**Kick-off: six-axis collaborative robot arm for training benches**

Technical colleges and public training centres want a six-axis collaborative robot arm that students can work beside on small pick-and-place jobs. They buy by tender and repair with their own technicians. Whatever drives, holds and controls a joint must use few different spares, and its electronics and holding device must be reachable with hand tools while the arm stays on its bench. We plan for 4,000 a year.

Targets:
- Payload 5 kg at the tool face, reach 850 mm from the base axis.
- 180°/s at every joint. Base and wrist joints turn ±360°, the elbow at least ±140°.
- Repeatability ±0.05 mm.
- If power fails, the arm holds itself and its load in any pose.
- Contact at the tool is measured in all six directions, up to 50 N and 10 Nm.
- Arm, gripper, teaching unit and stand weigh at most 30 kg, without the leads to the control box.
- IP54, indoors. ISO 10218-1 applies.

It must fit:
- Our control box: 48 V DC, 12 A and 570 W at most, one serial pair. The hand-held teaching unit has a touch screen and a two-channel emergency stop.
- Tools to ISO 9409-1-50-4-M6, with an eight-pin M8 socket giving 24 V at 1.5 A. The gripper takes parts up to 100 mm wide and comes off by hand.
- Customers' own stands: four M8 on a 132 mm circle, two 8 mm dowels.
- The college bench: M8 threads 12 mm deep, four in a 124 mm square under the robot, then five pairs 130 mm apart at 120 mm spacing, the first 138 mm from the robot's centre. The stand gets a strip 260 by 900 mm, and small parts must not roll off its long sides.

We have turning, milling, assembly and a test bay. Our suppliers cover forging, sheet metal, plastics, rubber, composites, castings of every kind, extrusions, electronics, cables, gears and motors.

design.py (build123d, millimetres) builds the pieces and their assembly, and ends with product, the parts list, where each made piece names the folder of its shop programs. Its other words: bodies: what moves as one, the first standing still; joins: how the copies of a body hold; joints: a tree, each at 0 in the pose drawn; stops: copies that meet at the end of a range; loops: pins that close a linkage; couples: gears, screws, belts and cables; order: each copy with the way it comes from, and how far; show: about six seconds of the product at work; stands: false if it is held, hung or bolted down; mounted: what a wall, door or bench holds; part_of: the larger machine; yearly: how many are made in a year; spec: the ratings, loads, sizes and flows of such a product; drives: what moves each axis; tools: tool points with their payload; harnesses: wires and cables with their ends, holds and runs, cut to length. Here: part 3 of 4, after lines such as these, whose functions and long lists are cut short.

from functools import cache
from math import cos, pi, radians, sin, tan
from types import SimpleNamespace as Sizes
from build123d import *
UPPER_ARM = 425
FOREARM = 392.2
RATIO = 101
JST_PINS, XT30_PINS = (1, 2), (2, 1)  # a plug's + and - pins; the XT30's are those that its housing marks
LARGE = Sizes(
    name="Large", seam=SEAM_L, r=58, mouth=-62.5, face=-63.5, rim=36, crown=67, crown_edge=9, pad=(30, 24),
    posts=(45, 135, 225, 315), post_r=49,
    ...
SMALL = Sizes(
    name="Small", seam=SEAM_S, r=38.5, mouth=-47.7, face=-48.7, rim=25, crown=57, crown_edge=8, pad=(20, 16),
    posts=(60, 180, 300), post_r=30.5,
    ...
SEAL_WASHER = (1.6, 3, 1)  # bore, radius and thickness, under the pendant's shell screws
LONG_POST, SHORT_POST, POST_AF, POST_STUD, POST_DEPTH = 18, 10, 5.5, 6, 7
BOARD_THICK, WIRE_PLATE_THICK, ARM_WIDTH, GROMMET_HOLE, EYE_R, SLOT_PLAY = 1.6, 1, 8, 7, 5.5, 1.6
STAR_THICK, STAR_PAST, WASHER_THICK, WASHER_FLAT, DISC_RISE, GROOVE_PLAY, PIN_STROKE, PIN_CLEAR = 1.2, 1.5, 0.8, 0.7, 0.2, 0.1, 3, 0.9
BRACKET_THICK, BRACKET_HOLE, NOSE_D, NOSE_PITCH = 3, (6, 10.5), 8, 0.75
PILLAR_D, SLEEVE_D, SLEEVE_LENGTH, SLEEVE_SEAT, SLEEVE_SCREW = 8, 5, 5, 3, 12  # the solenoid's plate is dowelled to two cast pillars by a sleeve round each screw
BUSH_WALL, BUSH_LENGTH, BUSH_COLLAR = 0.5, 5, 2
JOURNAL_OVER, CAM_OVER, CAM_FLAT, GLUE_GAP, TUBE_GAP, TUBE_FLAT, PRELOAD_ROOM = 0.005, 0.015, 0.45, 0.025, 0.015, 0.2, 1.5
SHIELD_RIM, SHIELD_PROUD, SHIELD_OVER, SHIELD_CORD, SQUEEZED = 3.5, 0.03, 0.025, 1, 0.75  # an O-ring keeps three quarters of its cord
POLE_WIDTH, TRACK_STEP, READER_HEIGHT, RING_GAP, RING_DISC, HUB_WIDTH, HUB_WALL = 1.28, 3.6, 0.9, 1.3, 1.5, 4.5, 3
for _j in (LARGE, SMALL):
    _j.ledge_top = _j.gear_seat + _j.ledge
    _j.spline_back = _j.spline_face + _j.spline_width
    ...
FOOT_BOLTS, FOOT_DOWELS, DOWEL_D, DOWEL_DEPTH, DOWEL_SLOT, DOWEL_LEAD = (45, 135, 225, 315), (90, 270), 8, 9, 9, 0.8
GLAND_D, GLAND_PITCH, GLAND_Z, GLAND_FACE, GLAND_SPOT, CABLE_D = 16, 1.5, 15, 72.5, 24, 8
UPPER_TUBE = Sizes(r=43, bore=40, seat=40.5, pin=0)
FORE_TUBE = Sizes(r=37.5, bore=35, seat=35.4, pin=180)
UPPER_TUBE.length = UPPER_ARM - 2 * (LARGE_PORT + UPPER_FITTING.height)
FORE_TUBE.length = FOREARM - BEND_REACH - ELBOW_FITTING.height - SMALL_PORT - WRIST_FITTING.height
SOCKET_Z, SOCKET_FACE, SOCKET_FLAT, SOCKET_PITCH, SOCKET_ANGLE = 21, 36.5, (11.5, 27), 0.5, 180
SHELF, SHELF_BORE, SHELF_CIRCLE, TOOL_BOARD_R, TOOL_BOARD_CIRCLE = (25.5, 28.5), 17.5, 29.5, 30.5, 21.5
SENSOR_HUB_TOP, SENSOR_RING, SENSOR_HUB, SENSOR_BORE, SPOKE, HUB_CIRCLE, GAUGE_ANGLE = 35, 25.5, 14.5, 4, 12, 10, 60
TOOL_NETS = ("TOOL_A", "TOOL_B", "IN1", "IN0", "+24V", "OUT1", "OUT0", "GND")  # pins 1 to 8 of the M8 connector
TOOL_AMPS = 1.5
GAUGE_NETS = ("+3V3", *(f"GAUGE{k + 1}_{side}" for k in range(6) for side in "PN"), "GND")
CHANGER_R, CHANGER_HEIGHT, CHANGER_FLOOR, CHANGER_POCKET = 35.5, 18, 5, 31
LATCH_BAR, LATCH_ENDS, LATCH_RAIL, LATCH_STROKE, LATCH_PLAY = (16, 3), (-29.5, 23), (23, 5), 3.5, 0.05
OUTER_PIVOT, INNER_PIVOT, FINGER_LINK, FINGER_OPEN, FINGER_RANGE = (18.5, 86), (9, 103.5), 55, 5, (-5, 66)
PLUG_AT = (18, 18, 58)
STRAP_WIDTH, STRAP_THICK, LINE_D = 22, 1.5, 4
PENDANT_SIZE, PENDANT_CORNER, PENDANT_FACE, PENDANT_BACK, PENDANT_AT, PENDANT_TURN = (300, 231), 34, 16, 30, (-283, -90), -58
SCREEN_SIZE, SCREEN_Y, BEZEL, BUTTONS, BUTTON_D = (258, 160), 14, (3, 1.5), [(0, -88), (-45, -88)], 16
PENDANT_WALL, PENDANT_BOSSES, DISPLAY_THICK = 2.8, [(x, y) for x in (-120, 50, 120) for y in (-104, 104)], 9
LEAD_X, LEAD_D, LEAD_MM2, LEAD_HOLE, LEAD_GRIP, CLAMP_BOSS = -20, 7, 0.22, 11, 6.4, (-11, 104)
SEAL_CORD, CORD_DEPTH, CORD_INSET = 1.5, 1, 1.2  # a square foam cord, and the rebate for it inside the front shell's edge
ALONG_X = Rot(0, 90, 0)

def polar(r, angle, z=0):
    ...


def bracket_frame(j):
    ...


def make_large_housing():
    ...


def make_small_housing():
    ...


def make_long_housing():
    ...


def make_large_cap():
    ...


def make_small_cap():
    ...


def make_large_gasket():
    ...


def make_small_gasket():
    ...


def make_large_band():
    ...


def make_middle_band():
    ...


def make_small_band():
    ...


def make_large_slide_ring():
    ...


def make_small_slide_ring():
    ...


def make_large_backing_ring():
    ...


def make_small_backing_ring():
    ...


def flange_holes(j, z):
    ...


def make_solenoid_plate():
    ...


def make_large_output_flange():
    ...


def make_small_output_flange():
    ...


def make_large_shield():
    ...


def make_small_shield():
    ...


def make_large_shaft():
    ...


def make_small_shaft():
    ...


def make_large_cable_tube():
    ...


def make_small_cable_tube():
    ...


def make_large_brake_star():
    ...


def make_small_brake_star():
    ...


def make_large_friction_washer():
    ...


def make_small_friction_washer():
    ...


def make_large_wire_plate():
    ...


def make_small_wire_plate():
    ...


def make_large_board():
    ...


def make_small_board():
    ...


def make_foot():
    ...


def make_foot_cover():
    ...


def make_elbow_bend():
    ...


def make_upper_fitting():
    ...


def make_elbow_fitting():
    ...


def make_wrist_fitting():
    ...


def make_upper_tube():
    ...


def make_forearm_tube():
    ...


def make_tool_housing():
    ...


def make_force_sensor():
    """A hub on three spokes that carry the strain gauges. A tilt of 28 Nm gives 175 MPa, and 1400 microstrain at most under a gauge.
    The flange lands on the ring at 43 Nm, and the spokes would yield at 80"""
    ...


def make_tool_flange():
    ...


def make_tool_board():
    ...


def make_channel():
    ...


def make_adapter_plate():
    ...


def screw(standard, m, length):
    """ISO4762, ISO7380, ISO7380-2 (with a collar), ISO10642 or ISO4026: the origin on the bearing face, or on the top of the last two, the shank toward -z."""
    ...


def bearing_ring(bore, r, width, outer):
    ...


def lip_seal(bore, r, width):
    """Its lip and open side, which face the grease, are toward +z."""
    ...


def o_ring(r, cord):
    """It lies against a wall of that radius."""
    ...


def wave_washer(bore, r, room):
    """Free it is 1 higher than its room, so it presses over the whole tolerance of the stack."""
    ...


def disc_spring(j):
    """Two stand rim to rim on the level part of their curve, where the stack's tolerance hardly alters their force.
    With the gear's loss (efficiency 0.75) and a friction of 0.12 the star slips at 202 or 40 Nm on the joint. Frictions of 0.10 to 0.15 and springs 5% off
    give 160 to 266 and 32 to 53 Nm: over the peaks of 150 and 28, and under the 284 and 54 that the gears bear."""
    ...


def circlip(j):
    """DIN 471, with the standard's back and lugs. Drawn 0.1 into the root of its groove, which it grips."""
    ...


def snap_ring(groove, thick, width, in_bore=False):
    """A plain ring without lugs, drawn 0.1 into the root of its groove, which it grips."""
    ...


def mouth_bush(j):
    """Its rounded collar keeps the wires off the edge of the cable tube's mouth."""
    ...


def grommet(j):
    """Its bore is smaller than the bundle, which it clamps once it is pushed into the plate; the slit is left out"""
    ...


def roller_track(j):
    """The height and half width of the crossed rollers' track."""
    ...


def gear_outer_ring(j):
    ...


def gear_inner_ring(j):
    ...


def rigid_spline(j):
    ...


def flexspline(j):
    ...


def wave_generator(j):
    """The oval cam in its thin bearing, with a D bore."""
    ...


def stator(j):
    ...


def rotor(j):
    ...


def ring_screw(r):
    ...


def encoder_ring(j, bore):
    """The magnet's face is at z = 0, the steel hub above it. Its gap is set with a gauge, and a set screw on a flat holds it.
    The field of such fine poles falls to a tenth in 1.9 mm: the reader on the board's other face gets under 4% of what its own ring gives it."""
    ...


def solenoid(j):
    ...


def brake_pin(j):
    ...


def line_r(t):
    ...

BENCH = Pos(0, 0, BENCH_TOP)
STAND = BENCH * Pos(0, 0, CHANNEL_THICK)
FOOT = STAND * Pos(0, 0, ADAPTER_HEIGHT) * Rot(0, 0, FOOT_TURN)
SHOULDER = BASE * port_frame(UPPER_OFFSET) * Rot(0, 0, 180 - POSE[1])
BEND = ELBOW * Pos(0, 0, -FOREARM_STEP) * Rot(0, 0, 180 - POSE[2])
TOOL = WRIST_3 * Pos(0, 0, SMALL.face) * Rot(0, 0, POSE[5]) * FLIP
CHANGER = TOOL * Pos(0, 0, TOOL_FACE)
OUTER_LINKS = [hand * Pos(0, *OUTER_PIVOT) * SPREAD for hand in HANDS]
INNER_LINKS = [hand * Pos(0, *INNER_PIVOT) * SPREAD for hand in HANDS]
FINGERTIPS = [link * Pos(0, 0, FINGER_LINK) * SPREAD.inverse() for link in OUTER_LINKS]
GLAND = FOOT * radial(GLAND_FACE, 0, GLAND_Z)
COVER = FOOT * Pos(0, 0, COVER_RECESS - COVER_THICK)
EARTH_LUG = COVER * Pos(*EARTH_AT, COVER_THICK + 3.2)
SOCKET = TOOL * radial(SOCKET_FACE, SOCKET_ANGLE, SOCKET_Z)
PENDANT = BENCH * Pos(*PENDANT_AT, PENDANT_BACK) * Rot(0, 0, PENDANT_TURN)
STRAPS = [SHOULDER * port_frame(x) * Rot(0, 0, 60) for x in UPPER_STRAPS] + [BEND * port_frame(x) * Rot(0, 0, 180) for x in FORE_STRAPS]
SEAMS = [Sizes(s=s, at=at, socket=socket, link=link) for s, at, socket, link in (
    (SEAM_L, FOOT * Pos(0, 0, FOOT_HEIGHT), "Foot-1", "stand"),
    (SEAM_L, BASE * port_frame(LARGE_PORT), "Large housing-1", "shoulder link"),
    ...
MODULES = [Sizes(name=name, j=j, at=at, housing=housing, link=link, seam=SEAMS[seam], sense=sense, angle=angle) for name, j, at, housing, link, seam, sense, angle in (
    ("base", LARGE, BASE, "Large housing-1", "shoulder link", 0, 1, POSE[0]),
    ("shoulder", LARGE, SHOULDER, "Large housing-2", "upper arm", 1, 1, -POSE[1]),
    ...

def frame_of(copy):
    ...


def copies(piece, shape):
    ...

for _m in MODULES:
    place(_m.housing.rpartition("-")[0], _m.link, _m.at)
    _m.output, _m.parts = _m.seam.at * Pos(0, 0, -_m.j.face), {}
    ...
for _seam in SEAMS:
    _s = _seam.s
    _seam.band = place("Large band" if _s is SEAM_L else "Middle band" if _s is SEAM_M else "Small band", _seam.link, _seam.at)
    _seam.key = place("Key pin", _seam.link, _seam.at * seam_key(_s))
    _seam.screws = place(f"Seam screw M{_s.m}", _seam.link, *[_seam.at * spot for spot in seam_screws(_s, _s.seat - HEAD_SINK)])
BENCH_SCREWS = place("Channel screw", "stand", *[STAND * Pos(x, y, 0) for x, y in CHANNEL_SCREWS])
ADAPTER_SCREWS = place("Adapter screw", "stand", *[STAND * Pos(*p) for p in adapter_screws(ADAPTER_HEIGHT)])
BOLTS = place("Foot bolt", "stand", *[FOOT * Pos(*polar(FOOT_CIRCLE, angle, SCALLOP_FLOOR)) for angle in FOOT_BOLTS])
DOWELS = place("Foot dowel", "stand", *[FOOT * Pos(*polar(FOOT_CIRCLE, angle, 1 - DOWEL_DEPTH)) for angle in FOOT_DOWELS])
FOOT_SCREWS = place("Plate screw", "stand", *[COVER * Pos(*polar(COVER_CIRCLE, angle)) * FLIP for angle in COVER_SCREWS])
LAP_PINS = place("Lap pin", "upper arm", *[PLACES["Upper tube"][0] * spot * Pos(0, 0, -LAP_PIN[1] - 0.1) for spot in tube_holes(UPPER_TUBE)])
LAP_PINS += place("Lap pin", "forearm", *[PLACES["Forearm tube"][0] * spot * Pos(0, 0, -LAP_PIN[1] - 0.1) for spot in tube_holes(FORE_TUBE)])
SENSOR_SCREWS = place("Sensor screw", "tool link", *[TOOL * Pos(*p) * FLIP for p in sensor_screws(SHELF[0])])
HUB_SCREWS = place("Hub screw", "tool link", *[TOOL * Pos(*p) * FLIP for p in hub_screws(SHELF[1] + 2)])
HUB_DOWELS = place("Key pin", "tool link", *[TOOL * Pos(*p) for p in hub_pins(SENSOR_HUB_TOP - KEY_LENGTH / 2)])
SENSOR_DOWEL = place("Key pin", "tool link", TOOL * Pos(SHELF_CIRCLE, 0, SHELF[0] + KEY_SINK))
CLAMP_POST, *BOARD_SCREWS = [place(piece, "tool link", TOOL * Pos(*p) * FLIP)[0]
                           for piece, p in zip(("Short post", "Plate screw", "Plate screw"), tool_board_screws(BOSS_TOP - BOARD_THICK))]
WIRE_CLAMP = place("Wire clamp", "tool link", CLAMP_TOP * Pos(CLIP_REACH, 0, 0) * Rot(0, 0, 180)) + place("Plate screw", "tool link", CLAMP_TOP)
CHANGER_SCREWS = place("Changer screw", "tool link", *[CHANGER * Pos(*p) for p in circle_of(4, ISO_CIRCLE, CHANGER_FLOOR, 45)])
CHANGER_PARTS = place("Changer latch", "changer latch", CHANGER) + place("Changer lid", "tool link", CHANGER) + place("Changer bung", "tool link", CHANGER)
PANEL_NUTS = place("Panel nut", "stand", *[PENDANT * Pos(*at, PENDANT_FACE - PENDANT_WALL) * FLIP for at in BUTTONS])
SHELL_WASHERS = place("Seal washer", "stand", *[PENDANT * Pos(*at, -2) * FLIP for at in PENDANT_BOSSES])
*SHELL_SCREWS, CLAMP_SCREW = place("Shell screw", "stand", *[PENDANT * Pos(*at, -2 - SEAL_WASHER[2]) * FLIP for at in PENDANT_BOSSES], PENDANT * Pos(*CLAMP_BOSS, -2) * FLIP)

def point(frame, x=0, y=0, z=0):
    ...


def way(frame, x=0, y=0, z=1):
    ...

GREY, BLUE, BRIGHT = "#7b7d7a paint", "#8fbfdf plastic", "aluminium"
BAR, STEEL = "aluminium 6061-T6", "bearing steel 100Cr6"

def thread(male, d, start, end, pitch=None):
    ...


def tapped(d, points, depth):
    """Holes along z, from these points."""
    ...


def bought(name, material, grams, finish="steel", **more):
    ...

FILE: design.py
def module_pieces(j):
    """What is bought for one size of joint, with catalogue grams."""
    def grams(large, small):
        return large if j is LARGE else small

    d = 2 * j.journal
    gear = f"strain wave reducer, hat type, size {j.gear_size}, {RATIO}:1, with crossed roller bearing"
    motor = f"frameless servo motor {2 * j.stator_r} x {j.stack[1] - j.stack[0]}, 48 V, {grams('0.13 Nm/A, 1.6 Nm, 4 Nm peak', '0.12 Nm/A, 0.3 Nm, 0.9 Nm peak')}"
    bearing = grams("ball bearing 6806-2RS 30x42x7", "BEARING 6803")
    magnet = f"tubular pull solenoid {2 * j.solenoid[0]:g} x {j.solenoid[1]}, 48 V 3 W, with return spring and hardened locking pin"
    steady = grams("ball bearing 6703-ZZ 17x23x4", "ball bearing MR128-ZZ 8x12x3.5")

    def coded_ring(bore, weight):
        return bought(f"axial nonius magnet ring {2 * j.ring_r:g}, {j.pole_pairs} and {j.pole_pairs - 1} pole pairs, on a hub, bore {2 * bore:g}", "stainless steel 430", weight,
                      "dark grey plastic", threads=[thread(False, 2, point(ring_screw(bore)), point(ring_screw(bore), z=-HUB_WALL))])

    table = {
        "stator": bought(motor, "electrical steel M270-35A", grams(390, 115), "copper"),
        "rotor": bought(motor, "steel C45", grams(140, 38)),
        "flexspline": bought(gear, "alloy steel 42CrMo4", grams(125, 40)),
        "roller outer ring": bought(gear, STEEL, grams(430, 165)),
        "roller inner ring": bought(gear, STEEL, grams(470, 115), threads=tapped(j.m, flange_holes(j, j.spline_back), 2.5 * j.m)),
        "rigid spline": bought(gear, "ductile iron", grams(165, 45)),
        "wave generator": bought(gear, STEEL, grams(140, 27)),
        "bearing inner": bought(bearing, STEEL, grams(10, 3)),
        "bearing outer": bought(bearing, STEEL, grams(16, 5)),
        "tube bearing inner": bought(steady, STEEL, grams(1.5, 0.4)),
        "tube bearing outer": bought(steady, STEEL, grams(2.5, 0.6)),
        "preload washer": bought(f"bearing preload wave spring washer {2 * j.bearing[0]}, {j.preload[0]} waves, {PRELOAD_ROOM + 1} high free, {j.preload[1]} N at {PRELOAD_ROOM}",
                                 "spring steel", grams(0.4, 0.24), flexible=True),
        "brake spring": bought("disc spring {} x {} x {}, {} high, sorted to {} N within 5%".format(*j.disc, j.disc_newtons), "spring steel", grams(5.7, 1.3), flexible=True),
        "circlip": bought(f"circlip DIN 471 {d:g} x {j.clip[1]}", "spring steel", grams(3, 1), "blackened steel", flexible=True),
        "shaft snap ring": bought(f"snap ring (lugless circlip) for shafts, SW {d:g} x {j.shaft_ring[1]}", "spring steel", grams(2.6, 0.8), "blackened steel", flexible=True),
        "bore snap ring": bought(f"snap ring (lugless circlip) for bores, SB {2 * j.bearing[0]} x {j.bore_ring[1]}", "spring steel", grams(3.3, 1), "blackened steel", flexible=True),
        "mouth bush": bought(f"flanged cable bush {2 * j.tube_bore} x {2 * (j.tube_bore - BUSH_WALL):g} x {BUSH_LENGTH}", "PA6", grams(0.4, 0.15), "white plastic"),
        "shield O-ring": {"bought": f"ORING {2 * (j.shield_r - SHIELD_CORD):g}x{SHIELD_CORD}"},
        "spline O-ring": {"bought": f"ORING {2 * (j.pilot - j.cord):g}x{j.cord}"},
        "shaft seal": bought(f"lip seal G {d:g} x {2 * j.seal[0]:g} x {j.seal[1]}", "rubber NBR", grams(3, 1), "black rubber"),
        "nose seal": bought(f"lip seal G {2 * j.nose:g} x {2 * j.nose_seal:g} x {j.seal[1]}", "rubber NBR", grams(2, 1), "black rubber"),
        "solenoid": bought(magnet, "steel DC01", grams(26, 15), "zinc steel", threads=[thread(True, NOSE_D, (0, 0, BRACKET_THICK), (0, 0, 0), NOSE_PITCH)]),
        "brake pin": bought(magnet, STEEL, grams(4, 2)),
        "motor encoder ring": coded_ring(j.journal, grams(23, 9)),
        "output encoder ring": coded_ring(j.steady[0], grams(25, 7)),
        "grommet": bought(f"slit clamping grommet {GROMMET_HOLE} x {j.grip}", "rubber NBR", 0.4, "black rubber"),
        "gear screw": {"bought": f"ISO4762 M{j.m}x{j.gear_screw}"},
        "flange screw": {"bought": f"ISO4762 M{j.m}x{j.flange_screw}"},
    }
    return {f"{j.name} {kind}": piece for kind, piece in table.items()}


def other_pieces():
    gripper = "two-finger electric gripper with motor and gearbox, 24 V, 110 mm stroke, 40 N, in its tilting bracket"
    changer = "keyed tool changer with sprung wedge latch, 30 N at its button, robot side, ISO 9409-1-50-4-M6"
    stop, barrel = "emergency stop button 16 mm, two break contacts, 24 V 1 A", [thread(True, BUTTON_D, (0, 0, 0), (0, 0, -20), 1)]
    plug = [thread(False, 8, (0, 0, 0), (0, 0, 7), 1)]
    table = {name: {"bought": standard} for name, standard in {
        "Seam screw M4": "ISO10642 M4x10", "Seam screw M3": "ISO10642 M3x8", "Key pin": "ISO2338 3x8", "Plate screw": "ISO7380 M3x6",
        "Channel screw": "ISO10642 M8x16", "Adapter screw": "ISO10642 M8x60", "Foot bolt": "ISO4762 M8x35", "Foot dowel": "ISO2338 8x16", "Earth stud": "ISO7380 M4x10",
        "Earth nut": "ISO4032 M4", "Sensor screw": "ISO4762 M3x8", "Hub screw": "ISO4762 M4x10", "Changer screw": "ISO4762 M6x12",
        "Ring screw": "ISO4026 M2x3", "Motor ring screw": "ISO4026 M2x3", "Lap pin": "ISO2338 4x8", "Flange seal": "ORING 65.5x1.5"}.items()}
    for name in ("Channel screw", "Adapter screw"):
        table[name] |= {"hosted": True, "finish": "zinc steel"}
    table["Cap screw"] = bought("self-sealing socket head screw M3 x 8, with a rubber ring under its head", "stainless steel 304", 0.9, "stainless steel",
                                threads=[thread(True, 3, (0, 0, 0), (0, 0, -8))])
    for name, length in (("Long post", LONG_POST), ("Short post", SHORT_POST)):
        table[name] = bought(f"hexagonal spacer M3 x {length}, male and female", "brass C360", length / 5, "nickel",
                             threads=[thread(True, 3, (0, 0, 0), (0, 0, -POST_STUD)), *tapped(3, [(0, 0, length)], -POST_DEPTH)])
    for name, length in (("Upper strap", 350), ("Forearm strap", 300)):
        table[name] = bought(f"hook-and-loop strap {STRAP_WIDTH} x {length}", "fabric", 8, "black fabric")
    return table | {
        "Display": bought("12.1 inch touch display module with its controller and a converter from 48 V, 9 W", "glass", 770, "#33363b plastic"),
        "Stop button": bought(stop, "PA6", 14, "#f2b01e plastic", threads=barrel),
        "Stop knob": bought(stop, "PA6", 6, "#d8301c plastic"),
        "Power button": bought("push button 16 mm, 24 V 1 A", "stainless steel 304", 14, "stainless steel", threads=barrel),
        "Panel nut": bought("panel nut M16 x 1", "brass C360", 3, "nickel", threads=[thread(False, BUTTON_D, (0, 0, 0), (0, 0, 3), 1)]),
        "Shell screw": bought("thread-forming screw for plastics 3 x 10", "steel C45", 0.7, threads=[thread(True, 3, (0, 0, 0), (0, 0, -10), -1.3)]),
        "Lead sleeve": bought("strain relief grommet for 7 mm cable", "rubber NBR", 3, "black rubber"),
        "Seal cord": bought(f"self-adhesive foam cord {SEAL_CORD} x {SEAL_CORD}, 980 long", "foam", 0.3, "black rubber"),
        "Seal washer": bought(f"sealing washer M3 with rubber lip, {2 * SEAL_WASHER[1]} x {SEAL_WASHER[2]}", "stainless steel 304", 0.1, "stainless steel"),
        "Lead clamp": bought(f"P-clip cable clamp {LEAD_GRIP}", "PA6", 0.5, "black plastic"),
        "Wire clamp": bought(f"P-clip cable clamp {SMALL.grip}", "PA6", 0.2, "black plastic"),
        "Dowel sleeve": bought(f"ground dowel sleeve {SLEEVE_D} x 3.2 x {SLEEVE_LENGTH}", STEEL, 0.45),
        "Solenoid screw": bought(f"button head screw with collar, ISO 7380-2 M3 x {SLEEVE_SCREW}, class 10.9", "alloy steel 42CrMo4", 0.9,
                                 threads=[thread(True, 3, (0, 0, 0), (0, 0, -SLEEVE_SCREW))]),  # its collar spans the sleeve's hole
        "Gland": {"bought": "GLAND M16", "finish": "black plastic"},
        "Tool socket": bought("M8 panel connector, 8 pins, 30 V 1.5 A", "brass C360", 6, "nickel",
                              threads=[thread(True, 8, (0, 0, 0), (0, 0, -6), SOCKET_PITCH), thread(True, 8, (0, 0, 2), (0, 0, 9), 1)]),
        "Tool plug": bought("M8 angled plug, 8 pins, black", "TPU", 8, "black plastic", threads=plug),
        "Gripper plug": bought("M8 angled plug, 8 pins, green", "TPU", 8, "#3fa862 plastic", threads=plug),
        "Gauge foil": bought("strain gauge foil, six full bridges of 1 kohm", "PET", 0.3, "#c8862c plastic"),
        "Changer": bought(changer, BAR, 70, BRIGHT),
        "Changer latch": bought(changer, "stainless steel 420", 45, "stainless steel"),
        "Changer lid": bought(changer, "PA6", 2, "black plastic"),
        "Changer bung": bought(changer, "PA6", 0.2, "black plastic"),
        "Gripper bracket": bought(gripper, BAR, 190, BRIGHT),
        "Gripper body": bought(gripper, BAR, 490, BRIGHT, threads=[thread(True, 8, PLUG_AT, (PLUG_AT[0] + 7, *PLUG_AT[1:]), 1)]),
        "Outer finger link": bought(gripper, BAR, 18, BRIGHT),
        "Inner finger link": bought(gripper, BAR, 10, BRIGHT),
        "Fingertip": bought(gripper, BAR, 22, BRIGHT),
    }


# ================================================================ joins and joints
SPIGOTS = ["Large output flange-1", "Large output flange-2", "Upper fitting-1", "Upper fitting-2", "Large output flange-3", "Elbow fitting-1", "Wrist fitting-1",
           "Small output flange-1", "Small output flange-2", "Small output flange-3"]
LAPS = dict(zip((2, 3, 5, 6), LAP_PINS))  # by the seam of their fitting


def joins():
    """Beside these, every thread of the arm but those of the caps and the earth stud goes in with thread locker, and the foot's cover gets a bead of sealant round its edge and round the heads of its screws and earth stud"""
    rows = [[seam.key[0], spigot, "press"] for seam, spigot in zip(SEAMS, SPIGOTS)]
    for m in MODULES:
        p = {kind: names[0] for kind, names in m.parts.items()}
        rows += [[p["stator"], m.housing, "glue"], [p["rotor"], p["shaft"], "glue"], [p["wave generator"], p["shaft"], "press"],
                 *[[inner, p["shaft"], "press"] for inner in m.parts["bearing inner"]], *[[clip, p["shaft"], "clamp"] for clip in m.parts["circlip"]],
                 [p["shaft snap ring"], p["shaft"], "clamp"], [p["bore snap ring"], p["shield"], "clamp"], [p["mouth bush"], p["cable tube"], "press"],
                 *[[sleeve, m.housing, "press"] for sleeve in m.parts["Dowel sleeve"]],
                 [p["shaft seal"], p["shield"], "press"], [p["nose seal"], p["output flange"], "press"], [p["cable tube"], p["output flange"], "glue"],
                 [p["shield"], m.housing, "press"], [p["tube bearing outer"], p["shaft"], "press"], [p["gasket"], m.housing, "glue"]]
    rows += [[f"Upper fitting-{k}", "Upper tube-1", "glue"] for k in (1, 2)] + [[f"{end} fitting-1", "Forearm tube-1", "glue"] for end in ("Elbow", "Wrist")]
    rows += [[f"{limb} strap-{k}", f"{limb} tube-1", "tie"] for limb in ("Upper", "Forearm") for k in (1, 2)]  # closed by hook and loop
    rows += [[pin, "Adapter plate-1", "press"] for pin in DOWELS] + [[pin, SPIGOTS[k], "press"] for k, pin in LAPS.items()]
    rows += [[pin, "Tool flange-1", "press"] for pin in HUB_DOWELS] + [[*SENSOR_DOWEL, "Force sensor-1", "press"]]
    return rows + [["Gauge foil-1", "Force sensor-1", "glue"], ["Display-1", "Pendant front-1", "glue"], ["Seal cord-1", "Pendant front-1", "glue"]]


def hinge(name, on, moves, frame, axis=(0, 0, 1), **more):
    return {"name": name, "type": "hinge", "on": on, "moves": moves, "at": point(frame), "axis": way(frame, *axis), **more}


def joints():
    rows = []
    for m in MODULES:
        on, moves = (m.seam.link, m.link)[::m.sense]
        rows.append(hinge(m.name, on, moves, m.at * Pos(0, 0, roller_track(m.j)[0]), range=[-360 - m.angle, 360 - m.angle]))
    for m in MODULES:
        rows.append(hinge(f"{m.name} rotor", m.link, f"{m.name} rotor", m.at))
        rows.append({"name": f"{m.name} brake", "type": "slide", "on": m.link, "moves": f"{m.name} brake pin", "at": point(m.at * bracket_frame(m.j)),
                     "axis": way(m.at, z=-1), "range": [0, PIN_STROKE], "holds_by": m.parts["solenoid"] + m.parts["brake pin"]})
    for k, hand in enumerate(("left", "right")):
        swing = [FINGER_RANGE[0] - FINGER_OPEN, FINGER_RANGE[1] - FINGER_OPEN]
        rows += [hinge(f"{hand} finger", "tool link", f"{hand} finger", OUTER_LINKS[k], (-1, 0, 0), **({} if k else {"range": swing})),
                 hinge(f"{hand} guide", "tool link", f"{hand} guide", INNER_LINKS[k], (-1, 0, 0)),
                 hinge(f"{hand} tip", f"{hand} finger", f"{hand} tip", FINGERTIPS[k], (1, 0, 0))]
    return rows + [{"name": "changer latch", "type": "slide", "on": "tool link", "moves": "changer latch", "at": point(CHANGER, z=CHANGER_FLOOR + LATCH_BAR[1] / 2),
                    "axis": way(CHANGER, 1, 0, 0), "range": [0, LATCH_STROKE], "holds_by": ["Changer-1", "Changer latch-1"]}]


def couples():
    rows = [{"follows": f"{m.name} rotor", "drive": m.name, "ratio": -m.sense * RATIO, "unit": True,
             "between": m.parts["wave generator"] + m.parts["flexspline" if m.sense > 0 else "rigid spline"]} for m in MODULES]
    return rows + [{"follows": "right finger", "drive": "left finger", "ratio": 1, "between": ["Outer finger link-2", "Outer finger link-1"], "unit": True}]


def drives():
    """The gears limit the torque: size 25 bears 108 Nm on average and 157 at peak, size 14 bears 11 and 28. The controller allows 150 and 28.
    At an efficiency of 0.75 the large motor takes 11 A for its rated torque and 15 A for its peak, the small one 1.2 and 3 A.
    The payload falls with its offset: 5 kg on the tool face, and 2.5 kg without end in fingertips that point straight out from wrist 1."""
    rows = [{"joint": m.name, "by": m.parts["stator"] + m.parts["rotor"], "rated": 108 if m.j is LARGE else 11, "peak": 150 if m.j is LARGE else 28,
             "speed": 180, "brake": True} for m in MODULES]
    return rows + [{"joint": "left finger", "by": ["Gripper body-1", "Outer finger link-1"], "rated": 2.2, "peak": 4.4, "speed": 70, "brake": True}]  # its gearing locks itself


# ================================================================ order of assembly
def put(names, frame, z=1, travel=130):
    return {"put": [names] if isinstance(names, str) else names, "from": way(frame, z=z), "travel": travel}


def each(names, travel=16):
    """One by one, each along its own axis."""
    return [put(name, frame_of(name), 1, travel) for name in names]


def group(name, first, *steps):
    return {"group": name, "steps": [{"put": [first]}, *steps]}


def module_steps(m):
    p, n = m.parts, len(m.j.posts)

    def back(names):
        return put(names, m.at)

    def front(names):
        return put(names, m.at, -1)

    bearings = [list(pair) for pair in zip(p["bearing inner"], p["bearing outer"])]
    return [
        group(f"{m.name} shield", p["shield"][0], back(p["shaft seal"])),
        group(f"{m.name} shaft", p["shaft"][0], front(bearings[0]), front(p["shaft snap ring"]), front(f"@{m.name} shield"), back(p["bore snap ring"]),
              back(p["rotor"]), back(bearings[1]), back(p["tube bearing inner"] + p["tube bearing outer"])),
        group(f"{m.name} flange", p["output flange"][0], back(p["nose seal"]), back(p["cable tube"]), front(p["mouth bush"]),
              front(p["slide ring"]), front(p["backing ring"]), *each(m.seam.key)),
        group(f"{m.name} joint", m.housing, front(p["stator"]), front(p["preload washer"]), front(f"@{m.name} shaft"), front(p["shield O-ring"]),
              front(p["flexspline"] + p["roller outer ring"] + p["roller inner ring"] + p["rigid spline"] + p["wave generator"]), front(p["gear screw"]),
              front(p["spline O-ring"]), front(f"@{m.name} flange"), front(p["flange screw"]),
              back(p["circlip"][0]), back(p["friction washer"][0]), back(p["brake star"]), back(p["friction washer"][1]), *map(back, p["brake spring"]), back(p["circlip"][1]),
              back(p["motor encoder ring"]), *each(p["Motor ring screw"], 5), back(p["Dowel sleeve"]), back(p["Long post"]), back(p["Solenoid plate"]), back(p["Solenoid screw"]),
              back(p["solenoid"] + p["brake pin"]), back(p["board"]), back(p["Short post"][:n]), back(p["output encoder ring"]), *each(p["Ring screw"], 5),
              back(p["wire plate"]), back(p["Short post"][n:])),
    ]

def order():
    steps = [step for m in MODULES for step in module_steps(m)]
    for name, tube, seams in (("upper tube", "Upper tube-1", (2, 3)), ("forearm tube", "Forearm tube-1", (5, 6))):
        steps.append(group(name, tube, *[step for k in seams for step in (put(SPIGOTS[k], SEAMS[k].at, -1, 40), *each([LAPS[k], *SEAMS[k].key]))]))
    steps += [
        group("sensor", "Tool flange-1", *[put(names, TOOL, -1) for names in ("Flange seal-1", HUB_DOWELS, "Force sensor-1", HUB_SCREWS, SENSOR_DOWEL, "Gauge foil-1")]),
        group("sensing flange", "Tool housing-1", put("@sensor", TOOL), put(SENSOR_SCREWS, TOOL, -1), put("Tool board-1", TOOL, -1), put([*BOARD_SCREWS, CLAMP_POST], TOOL, -1),
              *each(["Tool socket-1", *WIRE_CLAMP])),
        group("pendant", "Pendant front-1", put("Display-1", PENDANT, -1), put(["Stop button-1", "Stop knob-1"], PENDANT), put("Power button-1", PENDANT),
              *[put(names, PENDANT, -1) for names in (PANEL_NUTS, "Seal cord-1", "Lead sleeve-1", "Lead clamp-1", CLAMP_SCREW, "Pendant back-1", SHELL_WASHERS, SHELL_SCREWS)]),
        group("foot cover", "Foot cover-1", put("Earth stud-1", FOOT, -1), put("Earth nut-1", FOOT), put("Earth nut-2", FOOT)),
    ]
    arm = each(["Gland-1"])
    links = ["@base joint", "@shoulder joint", "@upper tube", "@elbow joint", "Elbow bend-1", "@forearm tube", "@wrist 1 joint", "@wrist 2 joint", "@wrist 3 joint", "@sensing flange"]
    for seam, link, side in zip(SEAMS, links, (1, 1, 1, -1, -1, 1, -1, -1, -1, -1)):
        arm += [put(link, seam.at, side, 40), *each(seam.screws), {"put": seam.band, "in_place": "opened"}]  # a closed ring, stretched over the seam
    arm += [put("@foot cover", FOOT, -1), put(FOOT_SCREWS, FOOT, -1)]
    for m in MODULES:
        arm += each(m.grommets.values()) + [put(m.parts[kind], m.at, 1, 60) for kind in ("gasket", "cap", "Cap screw")]
    gripper = ["Gripper bracket-1", "Gripper body-1"] + [f"{piece}-{k}" for piece in ("Outer finger link", "Inner finger link", "Fingertip") for k in (1, 2)]
    return steps + [
        group("arm", "Foot-1", *arm),
        {"put": ["Channel-1"]}, put(BENCH_SCREWS, STAND), put("Adapter plate-1", STAND), put(ADAPTER_SCREWS, STAND), put(DOWELS, STAND),
        put("@arm", STAND), *[{"put": [bolt], "path": [[0, 0, 36], way(FOOT, *polar(160, angle))]} for bolt, angle in zip(BOLTS, FOOT_BOLTS)],
        put(["Changer-1", *CHANGER_PARTS], TOOL), put(CHANGER_SCREWS, TOOL),
        put(gripper, TOOL, 1, 30) | {"aside": {"Changer latch-1": way(TOOL, LATCH_STROKE - 0.2, 0, 0)}}, *each(["Tool plug-1", "Gripper plug-1"]),
        *[{"put": [f"{limb} strap-{k}"], "in_place": "wound"} for limb in ("Upper", "Forearm") for k in (1, 2)], put("@pendant", PENDANT, 1, 60),
    ]


# ================================================================ wiring
# 48 V: from the control box (left out), which limits it to 12 A, from board to board through the cable tubes: in AWG16 and 15 A plugs as far as the elbow.
#   There a 5 A fuse guards the thinner wires of the wrists, and a 2 A fuse the tool board. The stop button acts in the box, which slows the arm and cuts this rail;
#   each brake pin then drops into its star.
# Made on each drive board: 12 V, 0.6 A (gate drivers; the second processor switches it), 5 V, 0.6 A (readers), and 3.3 V for each processor and its transceiver.
# Made on the tool board: 0, 12 or 24 V for the tool, which trips above 1.5 A and has a 2 A fuse of its own, and apart from it 3.3 V for the board itself.
# Each motor hangs on its board's bridge (J5), each brake solenoid between the board's 500 mA fuse and two switches in series (J6); both encoder readers stand on the board itself.
# A twisted RS-485 pair runs beside the supply and ends on the tool board, which also reads the strain gauges (J3) and serves the M8 connector (J4).
# For each joint: supply wire, amps without end, and free length; then the coil's radius, its start and end along the next housing's port, and its turns
FEEDS = [("AWG16", 12, 340), ("AWG16", 12, 340), ("AWG20", 5, 590), ("AWG20", 3.7, 325), ("AWG22", 2.4, 255), ("AWG22", 1, 230)]
COILS = {"shoulder": (23, 64, 58, 1), "wrist 1": (17, 64, 38, 1.5), "wrist 2": (17, 42, 36, 1)}
TOOL_COIL = [polar(*p) for p in ((10, 100, 9), (20, 135, 9), (21, 180, 7.5), (24, 225, 11), (25, 270, 12), (27, 315, 12))]
UPPER_ARM_FEED = ("AWG16", 12, 420)
BRANCHES = {"Large": {"J1": 52, "J2": 34, "J3": 54, "J4": 38, "J5": 48, "J6": 23, "J7": 50},
            "Small": {"J1": 35, "J2": 27, "J3": 41, "J4": 33, "J5": 60, "J6": 21}}
BOX_END, PENDANT_END = point(BENCH, -130, 0, 4), point(BENCH, -150, 110, 4)
BASE_LOOP = [[-140, 80, 35], [-112, 105, 68]]
GRIPPER_LOOP = [[-385, -340, 340], [-450, -375, 335], [-450, -410, 295], [-400, -415, 245]]
ELBOW_LOOP = [point(BEND, *p) for p in ((-46, -112, 34), (0, -133, -96), (40, -83, -110), (85, 20, -68), (95, 62, -10), (85, 52, 25), (88, 18, 50))]


def socket_end(board, ref, **more):
    return {"board": board, "ref": ref, **more}


def lead_end(copy, frame, at, out=(0, 0, 1), row=(0, 1, 0), pitch=2):
    return {"on": copy, "by": "lead", "at": point(frame, *at), "out": way(frame, *out), "row": way(frame, *row), "pitch": pitch}


def twisted(*via):
    return {"via": list(via), "cover": "twisted"}


def fan_out(m, side, tag):
    """Ends, holds and runs of a harness under one cap, as far as the grommet on its "tube" or "port" side, which is the hold named tag.
    Plugs pass the ports and the large cable tubes; behind the gland and a wrist's narrow tube their housings go on after threading."""
    j, tube, grip = m.j, side == "tube", m.grommets[side]
    holds = {tag: {"by": grip, "at": point(frame_of(grip), z=WIRE_PLATE_THICK / 2), "along": way(m.at), "after": grip}}
    ends, runs = {}, []
    for kind, ref in zip(("supply", "bus"), ("J7" if m.name == "elbow" else "J1", "J3") if tube else ("J2", "J4")):
        x, y, _ = polar(*j.sockets[ref])
        ends[f"{tag} {kind}"] = socket_end(m.parts["board"][0], ref, fitted_in_place=tube and (j is SMALL or m.name == "base"), keyed="by its branch; like sockets carry the same nets")
        runs.append(twisted(tag, BRANCHES[j.name][ref], point(m.at, (x + j.eye_at * (not tube)) / 2, y / 2, j.plate + 12), f"{tag} {kind}"))
    return ends, holds, runs


def supply_pins(m, side):
    return JST_PINS if (m.name, side) == ("elbow", "tube") else m.j.supply_pins


def supply_and_bus(gauge, amps, plus="+48V", a_pins=JST_PINS, b_pins=JST_PINS):
    """The wires of a harness from its plugs "a" to its plugs "b". The bus is twisted from plug to plug with a lay of 15, the supply only where it lies still."""
    supply = [[net, f"a supply.{a}", f"b supply.{b}", f"{gauge} {colour} PTFE flex", amps] for net, colour, a, b in zip((plus, "GND"), ("red", "black"), a_pins, b_pins)]
    bus = [[net, f"a bus.{pin}", f"b bus.{pin}", f"twisted pair AWG26 {colour} PTFE flex", 0.05] for net, colour, pin in zip(("BUS_A", "BUS_B"), ("white", "black"), JST_PINS)]
    return supply + bus


def through_tube(m):
    return [point(m.at, z=z) for z in (m.j.tube[1], 0, m.j.tube[0])]


def port_drop(m):
    """From the finger's grommet down through the board's notch, and out into the port."""
    return [point(m.at, m.j.eye_at + 1, 0, m.j.board), point(m.at, m.j.eye_at + 5, 0, m.j.deck + 8)]


def slack(frame, r, start, end, turns=1, phase=0):
    """Points of a loose coil about a frame's z."""
    count = round(6 * turns)
    return [point(frame, *polar(r, phase + 60 * k, start + (end - start) * k / count)) for k in range(count + 1)]


def port_coil(name, m):
    """The named joint's coil in the port of the housing m. It ends heading for the cap."""
    r, start, end, turns = COILS[name]
    return slack(m.at * ALONG_X, r, start, end, turns, 120 - 360 * turns)


def joint_harness(name, after, first, last, way_points, feed, plus="+48V"):
    """first, last: (module, side) at its two ends."""
    ends, holds, runs = {}, {}, []
    for tag, (m, side) in zip("ab", (first, last)):
        more_ends, hold, more_runs = fan_out(m, side, tag)
        ends, holds, runs = ends | more_ends, holds | hold, runs + more_runs
    trunk = ["a", feed[2], *way_points, "b"]
    runs.insert(0, trunk if "tube" in (first[1], last[1]) else twisted(*trunk))
    return {"name": name, "after": after, "ends": ends, "holds": holds, "runs": runs, "wires": supply_and_bus(*feed[:2], plus, supply_pins(*first), supply_pins(*last))}


def base_harness():
    base, (gauge, amps, length) = MODULES[0], FEEDS[0]
    ends, holds, runs = fan_out(base, "tube", "b")
    cores = [("+48V", "red 1.5 mm2", amps), ("GND", "black 1.5 mm2", amps), ("BUS_A", "white", 0.05), ("BUS_B", "brown", 0.05), ("PE", "green-yellow 1.5 mm2", 0)]
    ends |= {"box": {"by": "open", "at": BOX_END, "out": [0, 1, 0]},
             "strip": {"by": "strip", "at": point(GLAND, z=-28), "along": way(GLAND, z=-1)},
             "earth": {"on": "Earth stud-1", "by": "ring M4", "at": point(EARTH_LUG), "out": way(COVER, -1, 0, 0), "row": way(COVER)}}
    holds["gland"] = {"by": "Gland-1", "at": point(GLAND, z=10), "along": way(GLAND)}
    runs += [["box", 235, *BASE_LOOP, "gland", 38, "strip"], ["strip", 115, point(FOOT, -20, 0, 12), "earth"],
             ["strip", length, *slack(FOOT, 25, 25, 70, 1, 60), *through_tube(base)[::-1], "b"]]
    feed = supply_and_bus(gauge, amps, b_pins=supply_pins(base, "tube"))
    wires = [[net, f"strip.{k + 1}", *rest] for k, (net, _, *rest) in enumerate(feed)] + [["PE", "strip.5", "earth.1", "1.5 mm2 green-yellow"]]
    return {"name": "Base cable", "after": "@base joint", "ends": ends, "holds": holds, "runs": runs, "wires": wires,
            "cables": [{"kind": "3x1.5 + 2x0.14 robot cable, the pair twisted and screened", "d": CABLE_D, "from": "box", "to": "strip",
                        "cores": [[net, str(k + 1), str(k + 1), colour, load] for k, (net, colour, load) in enumerate(cores)]}]}


def arm_harnesses():
    base, shoulder, elbow, *wrists = MODULES
    rows = [joint_harness("Shoulder wires", "@shoulder joint", (base, "port"), (shoulder, "tube"),
                          port_drop(base) + (through_tube(shoulder) + port_coil("shoulder", base))[::-1], FEEDS[1]),
            joint_harness("Upper arm wires", "@elbow joint", (shoulder, "port"), (elbow, "port"),
                          port_drop(shoulder) + [point(SHOULDER, x) for x in (100, UPPER_ARM - 100)] + port_drop(elbow)[::-1], UPPER_ARM_FEED),
            joint_harness("Forearm wires", "@wrist 1 joint", (elbow, "tube"), (wrists[0], "port"),
                          through_tube(elbow) + [point(BEND, x) for x in (10, 100, FOREARM - 70)] + port_drop(wrists[0])[::-1], FEEDS[2], "WRISTS>+48V")]
    for k, (m, after) in enumerate(zip(wrists, wrists[1:])):
        rows.append(joint_harness(f"Wrist {k + 1} wires", f"@{after.name} joint", (m, "tube"), (after, "port"),
                                  through_tube(m) + port_coil(m.name, after) + port_drop(after)[::-1], FEEDS[3 + k]))
    ends, holds, runs = fan_out(wrists[2], "tube", "a")
    ends |= {"b supply": socket_end("Tool board-1", "J1", mm2=0.34), "b bus": socket_end("Tool board-1", "J2")}  # the PH contact for AWG22
    holds["clamp"] = {"by": "Wire clamp-1", "at": point(frame_of("Wire clamp-1")), "along": way(TOOL, 0, 1, 0)}
    runs += [["a", FEEDS[5][2], *through_tube(wrists[2]), *[point(TOOL, *p) for p in TOOL_COIL], "clamp"],
             twisted("clamp", 50, point(TOOL, 16, 10, 8), "b supply"), twisted("clamp", 60, point(TOOL, 8, 11, 9), "b bus")]
    return rows + [{"name": "Wrist 3 wires", "after": "@wrist 3 joint", "ends": ends, "holds": holds, "runs": runs, "wires": supply_and_bus(*FEEDS[5][:2])}]


def module_leads(m):
    """The motor's leads come up through the barrel's window and the board's notch, to screw terminals (large) or a plug (small); the solenoid's arch over to their plug."""
    j, board, large = m.j, m.parts["board"][0], m.j is LARGE
    out, notch = m.at * Rot(0, 0, j.lead_angle), j.board_r - (2.5 if large else 4)
    bends = ([(j.stator_r - 3, j.deck - 0.5), (notch, j.deck + 5), (notch, j.board + 6.7)] if large else
             [(j.stator_r + 2, j.deck - 1), (notch, j.deck + 5), (notch, j.board + 17), (notch - 5.5, j.board + 23)])
    plug = socket_end(board, "J5", by="screw") if large else socket_end(board, "J5", fitted_in_place=True)
    motor = {"name": f"{m.name.capitalize()} motor leads", "after": board,
             "ends": {"motor": lead_end(m.parts["stator"][0], out, (j.stator_r - 3.3, 0, j.stack[1] + j.coil)), "plug": plug},
             "runs": [{"via": ["motor", BRANCHES[j.name]["J5"], *[point(out, r, 0, z) for r, z in bends], "plug"], "dressed": True}],
             "wires": [[net, f"motor.{k + 1}", f"plug.{k + 1}", f"{'AWG16' if large else 'AWG22'} {colour} PTFE", j.amps]
                       for k, (net, colour) in enumerate(zip("UVW", ("yellow", "green", "blue")))]}
    brake = {"name": f"{m.name.capitalize()} brake leads", "after": board,
             "ends": {"coil": lead_end(m.parts["solenoid"][0], m.at * bracket_frame(j), (0, 0, BRACKET_THICK + j.solenoid[1]), row=(1, 0, 0)), "plug": socket_end(board, "J6")},
             "runs": [["coil", BRANCHES[j.name]["J6"], "plug"]],
             "wires": [[net, f"coil.{k + 1}", f"plug.{k + 1}", f"AWG26 {colour} PTFE", 0.07] for k, (net, colour) in enumerate((("FUSED", "red"), ("BRAKE", "black")))]}
    return [motor, brake]


def tool_leads():
    colours = ("white", "brown", "green", "yellow", "grey", "pink", "blue", "red")
    foil = TOOL * Rot(0, 0, GAUGE_ANGLE)
    rows = [{"name": name, "after": after, "ends": {"unit": end, "plug": socket_end("Tool board-1", ref, fitted_in_place=True)}, "runs": [["unit", length, *points, "plug"]],
             "wires": [[net, f"unit.{k + 1}", f"plug.{k + 1}", f"{gauge} {colours[k % len(colours)]} PTFE", amps * (net in ("+24V", "GND"))] for k, net in enumerate(nets)]}
            for name, after, end, ref, length, points, nets, gauge, amps in (
                ("Gauge leads", "Tool board-1", lead_end("Gauge foil-1", foil, (SENSOR_HUB + 0.5, 0, SHELF[1] + 1.7), (0, 0, -1), pitch=0.65), "J3", 28,
                 [point(foil, SENSOR_HUB + 0.5, 0, 15)], GAUGE_NETS, "AWG32", 0.02),
                ("Tool socket leads", "Tool socket-1", lead_end("Tool socket-1", SOCKET, (0, 0, -6), (0, 0, -1), pitch=0.85), "J4", 26, [point(TOOL, -22, 0, 10.5)], TOOL_NETS, "AWG26", TOOL_AMPS))]
    plugs = {name: {"on": on, "drawn": plug, "by": "M8 8", "at": point(frame_of(plug), 26, 0, 13), "out": way(frame_of(plug), 1, 0, 0)}
             for name, on, plug in (("flange", "Tool socket-1", "Tool plug-1"), ("gripper", "Gripper body-1", "Gripper plug-1"))}
    return rows + [{"name": "Gripper cable", "after": "Gripper plug-1", "ends": plugs, "runs": [["flange", 380, *GRIPPER_LOOP, "gripper"]],
                    "cables": [{"kind": "8x0.14 robot cable", "d": 4.5, "from": "flange", "to": "gripper", "amps": 0.6}]}]


def outside_line():
    """An accessory line under the straps. Its loop serves the 145 degrees that the elbow may bend; it is cut short past the outer straps"""
    tubes = (UPPER_TUBE, UPPER_TUBE, FORE_TUBE, FORE_TUBE)
    names = [f"{limb} strap-{k}" for limb in ("Upper", "Forearm") for k in (1, 2)]
    spots = [frame * Pos(line_r(t), 0, 0) for frame, t in zip(STRAPS, tubes)]
    return {"name": "Outside line", "after": names[-1],
            "ends": {"low": {"by": "open", "body": "upper arm", "at": point(spots[0], z=-18), "out": way(spots[0])},
                     "high": {"by": "open", "body": "forearm", "at": point(spots[3], z=22), "out": way(spots[3], z=-1)}},
            "holds": {name: {"by": name, "at": point(spot), "along": way(spot)} for name, spot in zip(names, spots)},
            "runs": [["low", 18, names[0], 195, names[1], 650, *ELBOW_LOOP, names[2], 202, point(spots[2], 15, 0, 100), names[3], 22, "high"]],
            "cables": [{"kind": "4x0.14 robot cable", "d": LINE_D, "from": "low", "to": "high", "amps": 0.1}]}


def pendant_lead():
    """Both channels of the stop button, the power button and the display each have their own cores to the control box. There the display's pair joins the arm's."""
    sleeve, under = frame_of("Lead sleeve-1"), PENDANT_FACE - 20
    pins = [("stop", net) for net in ("STOP0", "STOP0_BACK", "STOP1", "STOP1_BACK")] + [("power", "ON"), ("power", "ON_BACK")]
    pins += [("display", net) for net in ("+48V_PENDANT", "GND", "BUS_A", "BUS_B")]
    colours = ("white", "brown", "green", "yellow", "grey", "pink", "red", "black", "blue", "violet")
    ends = {name: lead_end(f"{name.capitalize()} button-1", PENDANT, (*at, under), (0, 0, -1), (1, 0, 0), 3) | {"by": "solder"} for name, at in zip(("stop", "power"), BUTTONS)}
    ends |= {"display": {"on": "Display-1", "by": "JST PH 4", "at": point(frame_of("Display-1"), -45, 0, -DISPLAY_THICK - 4), "out": way(PENDANT, -1, 0, 0), "row": way(PENDANT, 0, 1, 0)},
             "strip": {"by": "strip", "at": point(sleeve, z=-22), "along": way(sleeve, z=-1)}, "box": {"by": "open", "at": PENDANT_END, "out": [0, -1, 0]}}
    holds = {"sleeve": {"by": "Lead sleeve-1", "at": point(sleeve, z=8), "along": way(sleeve)},
             "clamp": {"by": "Lead clamp-1", "at": point(frame_of("Lead clamp-1")), "along": way(sleeve), "after": CLAMP_SCREW}}
    return {"name": "Pendant lead", "after": "Lead sleeve-1", "ends": ends, "holds": holds,
            "runs": [["box", 150, "sleeve", 19.5, "clamp", 10.5, "strip"], ["strip", 120, point(PENDANT, -70, 40, -6), "display"],
                     *[["strip", 195, point(PENDANT, x, y + 30, -20), name] for name, (x, y) in zip(("stop", "power"), BUTTONS)]],
            "wires": [[net, f"strip.{k + 1}", f"{end}.{[p[0] for p in pins[:k + 1]].count(end)}", f"{LEAD_MM2} mm2 {colours[k]}", 0.2 if net in ("+48V_PENDANT", "GND") else 0.02]
                      for k, (end, net) in enumerate(pins)],
            "cables": [{"kind": f"10x{LEAD_MM2} cable in twisted pairs", "d": LEAD_D, "from": "box", "to": "strip",
                        "cores": [[net, str(k + 1), str(k + 1), colours[k], 0.2 if net in ("+48V_PENDANT", "GND") else 0.02] for k, (_, net) in enumerate(pins)]}]}


def harnesses():
    return [base_harness(), *arm_harnesses(), *[leads for m in MODULES for leads in module_leads(m)], *tool_leads(), outside_line(), pendant_lead()]


WORK = [(30, 17, -15, -46, 10, -22, 45, 1), (30, 1, -26, -73, 10, -22, 45, 0.6), (30, 1, -26, -73, 10, -22, 8, 0.6), (30, 19, -10, -39, 10, -22, 8, 0.6),
        (98, 16, -6, -40, 28, -24, 8, 0.9), (98, -2, -22, -72, 28, -24, 8, 0.6), (98, -2, -22, -72, 28, -24, 45, 0.6), (98, 16, -6, -40, 28, -24, 45, 0.5),
        (0, 0, 0, 0, 0, 0, 0, 1.1)]

if __name__ == "__main__":
    assembly = Compound(children=[
        *copies("Channel", make_channel()),  # Channel
        *copies("Adapter plate", make_adapter_plate()),  # Adapter plate
        *copies("Foot", make_foot()),  # Foot
        *copies("Foot cover", make_foot_cover()),  # Foot cover
        *copies("Upper tube", make_upper_tube()),  # Upper tube
        *copies("Upper fitting", make_upper_fitting()),  # Upper fitting
        *copies("Elbow bend", make_elbow_bend()),  # Elbow bend
        *copies("Elbow fitting", make_elbow_fitting()),  # Elbow fitting
        *copies("Forearm tube", make_forearm_tube()),  # Forearm tube
        *copies("Wrist fitting", make_wrist_fitting()),  # Wrist fitting
        *copies("Long housing", make_long_housing()),  # Long housing
        *copies("Middle band", make_middle_band()),  # Middle band
        *copies("Solenoid plate", make_solenoid_plate()),  # Solenoid plate
        *copies("Large housing", make_large_housing()),  # Large housing
        *copies("Large cap", make_large_cap()),  # Large cap
        *copies("Large gasket", make_large_gasket()),  # Large gasket
        *copies("Large band", make_large_band()),  # Large band
        *copies("Large slide ring", make_large_slide_ring()),  # Large slide ring
        *copies("Large backing ring", make_large_backing_ring()),  # Large backing ring
        *copies("Large output flange", make_large_output_flange()),  # Large output flange
        *copies("Large shield", make_large_shield()),  # Large shield
        *copies("Large shaft", make_large_shaft()),  # Large shaft
        *copies("Large cable tube", make_large_cable_tube()),  # Large cable tube
        *copies("Large brake star", make_large_brake_star()),  # Large brake star
        *copies("Large wire plate", make_large_wire_plate()),  # Large wire plate
        *copies("Large board", make_large_board()),  # Large board
        *copies("Large stator", stator(LARGE)),  # Large stator
        *copies("Large rotor", rotor(LARGE)),  # Large rotor
        *copies("Large bearing inner", bearing_ring(LARGE.journal, *LARGE.bearing, False)),  # Large bearing inner
        *copies("Large bearing outer", bearing_ring(LARGE.journal, *LARGE.bearing, True)),  # Large bearing outer
        *copies("Large tube bearing inner", bearing_ring(*LARGE.steady, False)),  # Large tube bearing inner
        *copies("Large tube bearing outer", bearing_ring(*LARGE.steady, True)),  # Large tube bearing outer
        *copies("Large shield O-ring", o_ring(LARGE.shield_r, SHIELD_CORD)),  # Large shield O-ring
        *copies("Large spline O-ring", o_ring(LARGE.pilot, LARGE.cord)),  # Large spline O-ring
        *copies("Large preload washer", wave_washer(LARGE.bearing[0] - 1.8, LARGE.bearing[0] - 0.4, PRELOAD_ROOM)),  # Large preload washer
        *copies("Large shaft seal", lip_seal(LARGE.journal, *LARGE.seal)),  # Large shaft seal
        *copies("Large nose seal", lip_seal(LARGE.nose, LARGE.nose_seal, LARGE.seal[1])),  # Large nose seal
        *copies("Large flexspline", flexspline(LARGE)),  # Large flexspline
        *copies("Large roller outer ring", gear_outer_ring(LARGE)),  # Large roller outer ring
        *copies("Large roller inner ring", gear_inner_ring(LARGE)),  # Large roller inner ring
        *copies("Large rigid spline", rigid_spline(LARGE)),  # Large rigid spline
        *copies("Large wave generator", wave_generator(LARGE)),  # Large wave generator
        *copies("Large gear screw", screw("ISO4762", LARGE.m, LARGE.gear_screw)),  # Large gear screw
        *copies("Large flange screw", screw("ISO4762", LARGE.m, LARGE.flange_screw)),  # Large flange screw
        *copies("Large circlip", circlip(LARGE)),  # Large circlip
        *copies("Large shaft snap ring", snap_ring(*LARGE.shaft_ring)),  # Large shaft snap ring
        *copies("Large bore snap ring", snap_ring(*LARGE.bore_ring, in_bore=True)),  # Large bore snap ring
        *copies("Large mouth bush", mouth_bush(LARGE)),  # Large mouth bush
        *copies("Large friction washer", make_large_friction_washer()),  # Large friction washer
        *copies("Large brake spring", disc_spring(LARGE)),  # Large brake spring
        *copies("Large solenoid", solenoid(LARGE)),  # Large solenoid
        *copies("Large brake pin", brake_pin(LARGE)),  # Large brake pin
        *copies("Large motor encoder ring", encoder_ring(LARGE, LARGE.journal)),  # Large motor encoder ring
        *copies("Large output encoder ring", encoder_ring(LARGE, LARGE.steady[0])),  # Large output encoder ring
        *copies("Large grommet", grommet(LARGE)),  # Large grommet
        *copies("Small housing", make_small_housing()),  # Small housing
        *copies("Small cap", make_small_cap()),  # Small cap
        *copies("Small gasket", make_small_gasket()),  # Small gasket
        *copies("Small band", make_small_band()),  # Small band
        *copies("Small slide ring", make_small_slide_ring()),  # Small slide ring
        *copies("Small backing ring", make_small_backing_ring()),  # Small backing ring
        *copies("Small output flange", make_small_output_flange()),  # Small output flange
        *copies("Small shield", make_small_shield()),  # Small shield
        *copies("Small shaft", make_small_shaft()),  # Small shaft
        *copies("Small cable tube", make_small_cable_tube()),  # Small cable tube
        *copies("Small brake star", make_small_brake_star()),  # Small brake star
        *copies("Small wire plate", make_small_wire_plate()),  # Small wire plate
        *copies("Small board", make_small_board()),  # Small board
        *copies("Small stator", stator(SMALL)),  # Small stator
        *copies("Small rotor", rotor(SMALL)),  # Small rotor
        *copies("Small bearing inner", bearing_ring(SMALL.journal, *SMALL.bearing, False)),  # Small bearing inner
        *copies("Small bearing outer", bearing_ring(SMALL.journal, *SMALL.bearing, True)),  # Small bearing outer
        *copies("Small tube bearing inner", bearing_ring(*SMALL.steady, False)),  # Small tube bearing inner
        *copies("Small tube bearing outer", bearing_ring(*SMALL.steady, True)),  # Small tube bearing outer
        *copies("Small shield O-ring", o_ring(SMALL.shield_r, SHIELD_CORD)),  # Small shield O-ring
        *copies("Small spline O-ring", o_ring(SMALL.pilot, SMALL.cord)),  # Small spline O-ring
        *copies("Small preload washer", wave_washer(SMALL.bearing[0] - 1.8, SMALL.bearing[0] - 0.4, PRELOAD_ROOM)),  # Small preload washer
        *copies("Small shaft seal", lip_seal(SMALL.journal, *SMALL.seal)),  # Small shaft seal
        *copies("Small nose seal", lip_seal(SMALL.nose, SMALL.nose_seal, SMALL.seal[1])),  # Small nose seal
        *copies("Small flexspline", flexspline(SMALL)),  # Small flexspline
        *copies("Small roller outer ring", gear_outer_ring(SMALL)),  # Small roller outer ring
        *copies("Small roller inner ring", gear_inner_ring(SMALL)),  # Small roller inner ring
        *copies("Small rigid spline", rigid_spline(SMALL)),  # Small rigid spline
        *copies("Small wave generator", wave_generator(SMALL)),  # Small wave generator
        *copies("Small gear screw", screw("ISO4762", SMALL.m, SMALL.gear_screw)),  # Small gear screw
        *copies("Small flange screw", screw("ISO4762", SMALL.m, SMALL.flange_screw)),  # Small flange screw
        *copies("Small circlip", circlip(SMALL)),  # Small circlip
        *copies("Small shaft snap ring", snap_ring(*SMALL.shaft_ring)),  # Small shaft snap ring
        *copies("Small bore snap ring", snap_ring(*SMALL.bore_ring, in_bore=True)),  # Small bore snap ring
        *copies("Small mouth bush", mouth_bush(SMALL)),  # Small mouth bush
        *copies("Small friction washer", make_small_friction_washer()),  # Small friction washer
        *copies("Small brake spring", disc_spring(SMALL)),  # Small brake spring
        *copies("Small solenoid", solenoid(SMALL)),  # Small solenoid
        *copies("Small brake pin", brake_pin(SMALL)),  # Small brake pin
        *copies("Small motor encoder ring", encoder_ring(SMALL, SMALL.journal)),  # Small motor encoder ring
        *copies("Small output encoder ring", encoder_ring(SMALL, SMALL.steady[0])),  # Small output encoder ring
        *copies("Small grommet", grommet(SMALL)),  # Small grommet
        *copies("Tool housing", make_tool_housing()),  # Tool housing
        *copies("Force sensor", make_force_sensor()),  # Force sensor
        *copies("Tool flange", make_tool_flange()),  # Tool flange
        *copies("Tool board", make_tool_board()),  # Tool board
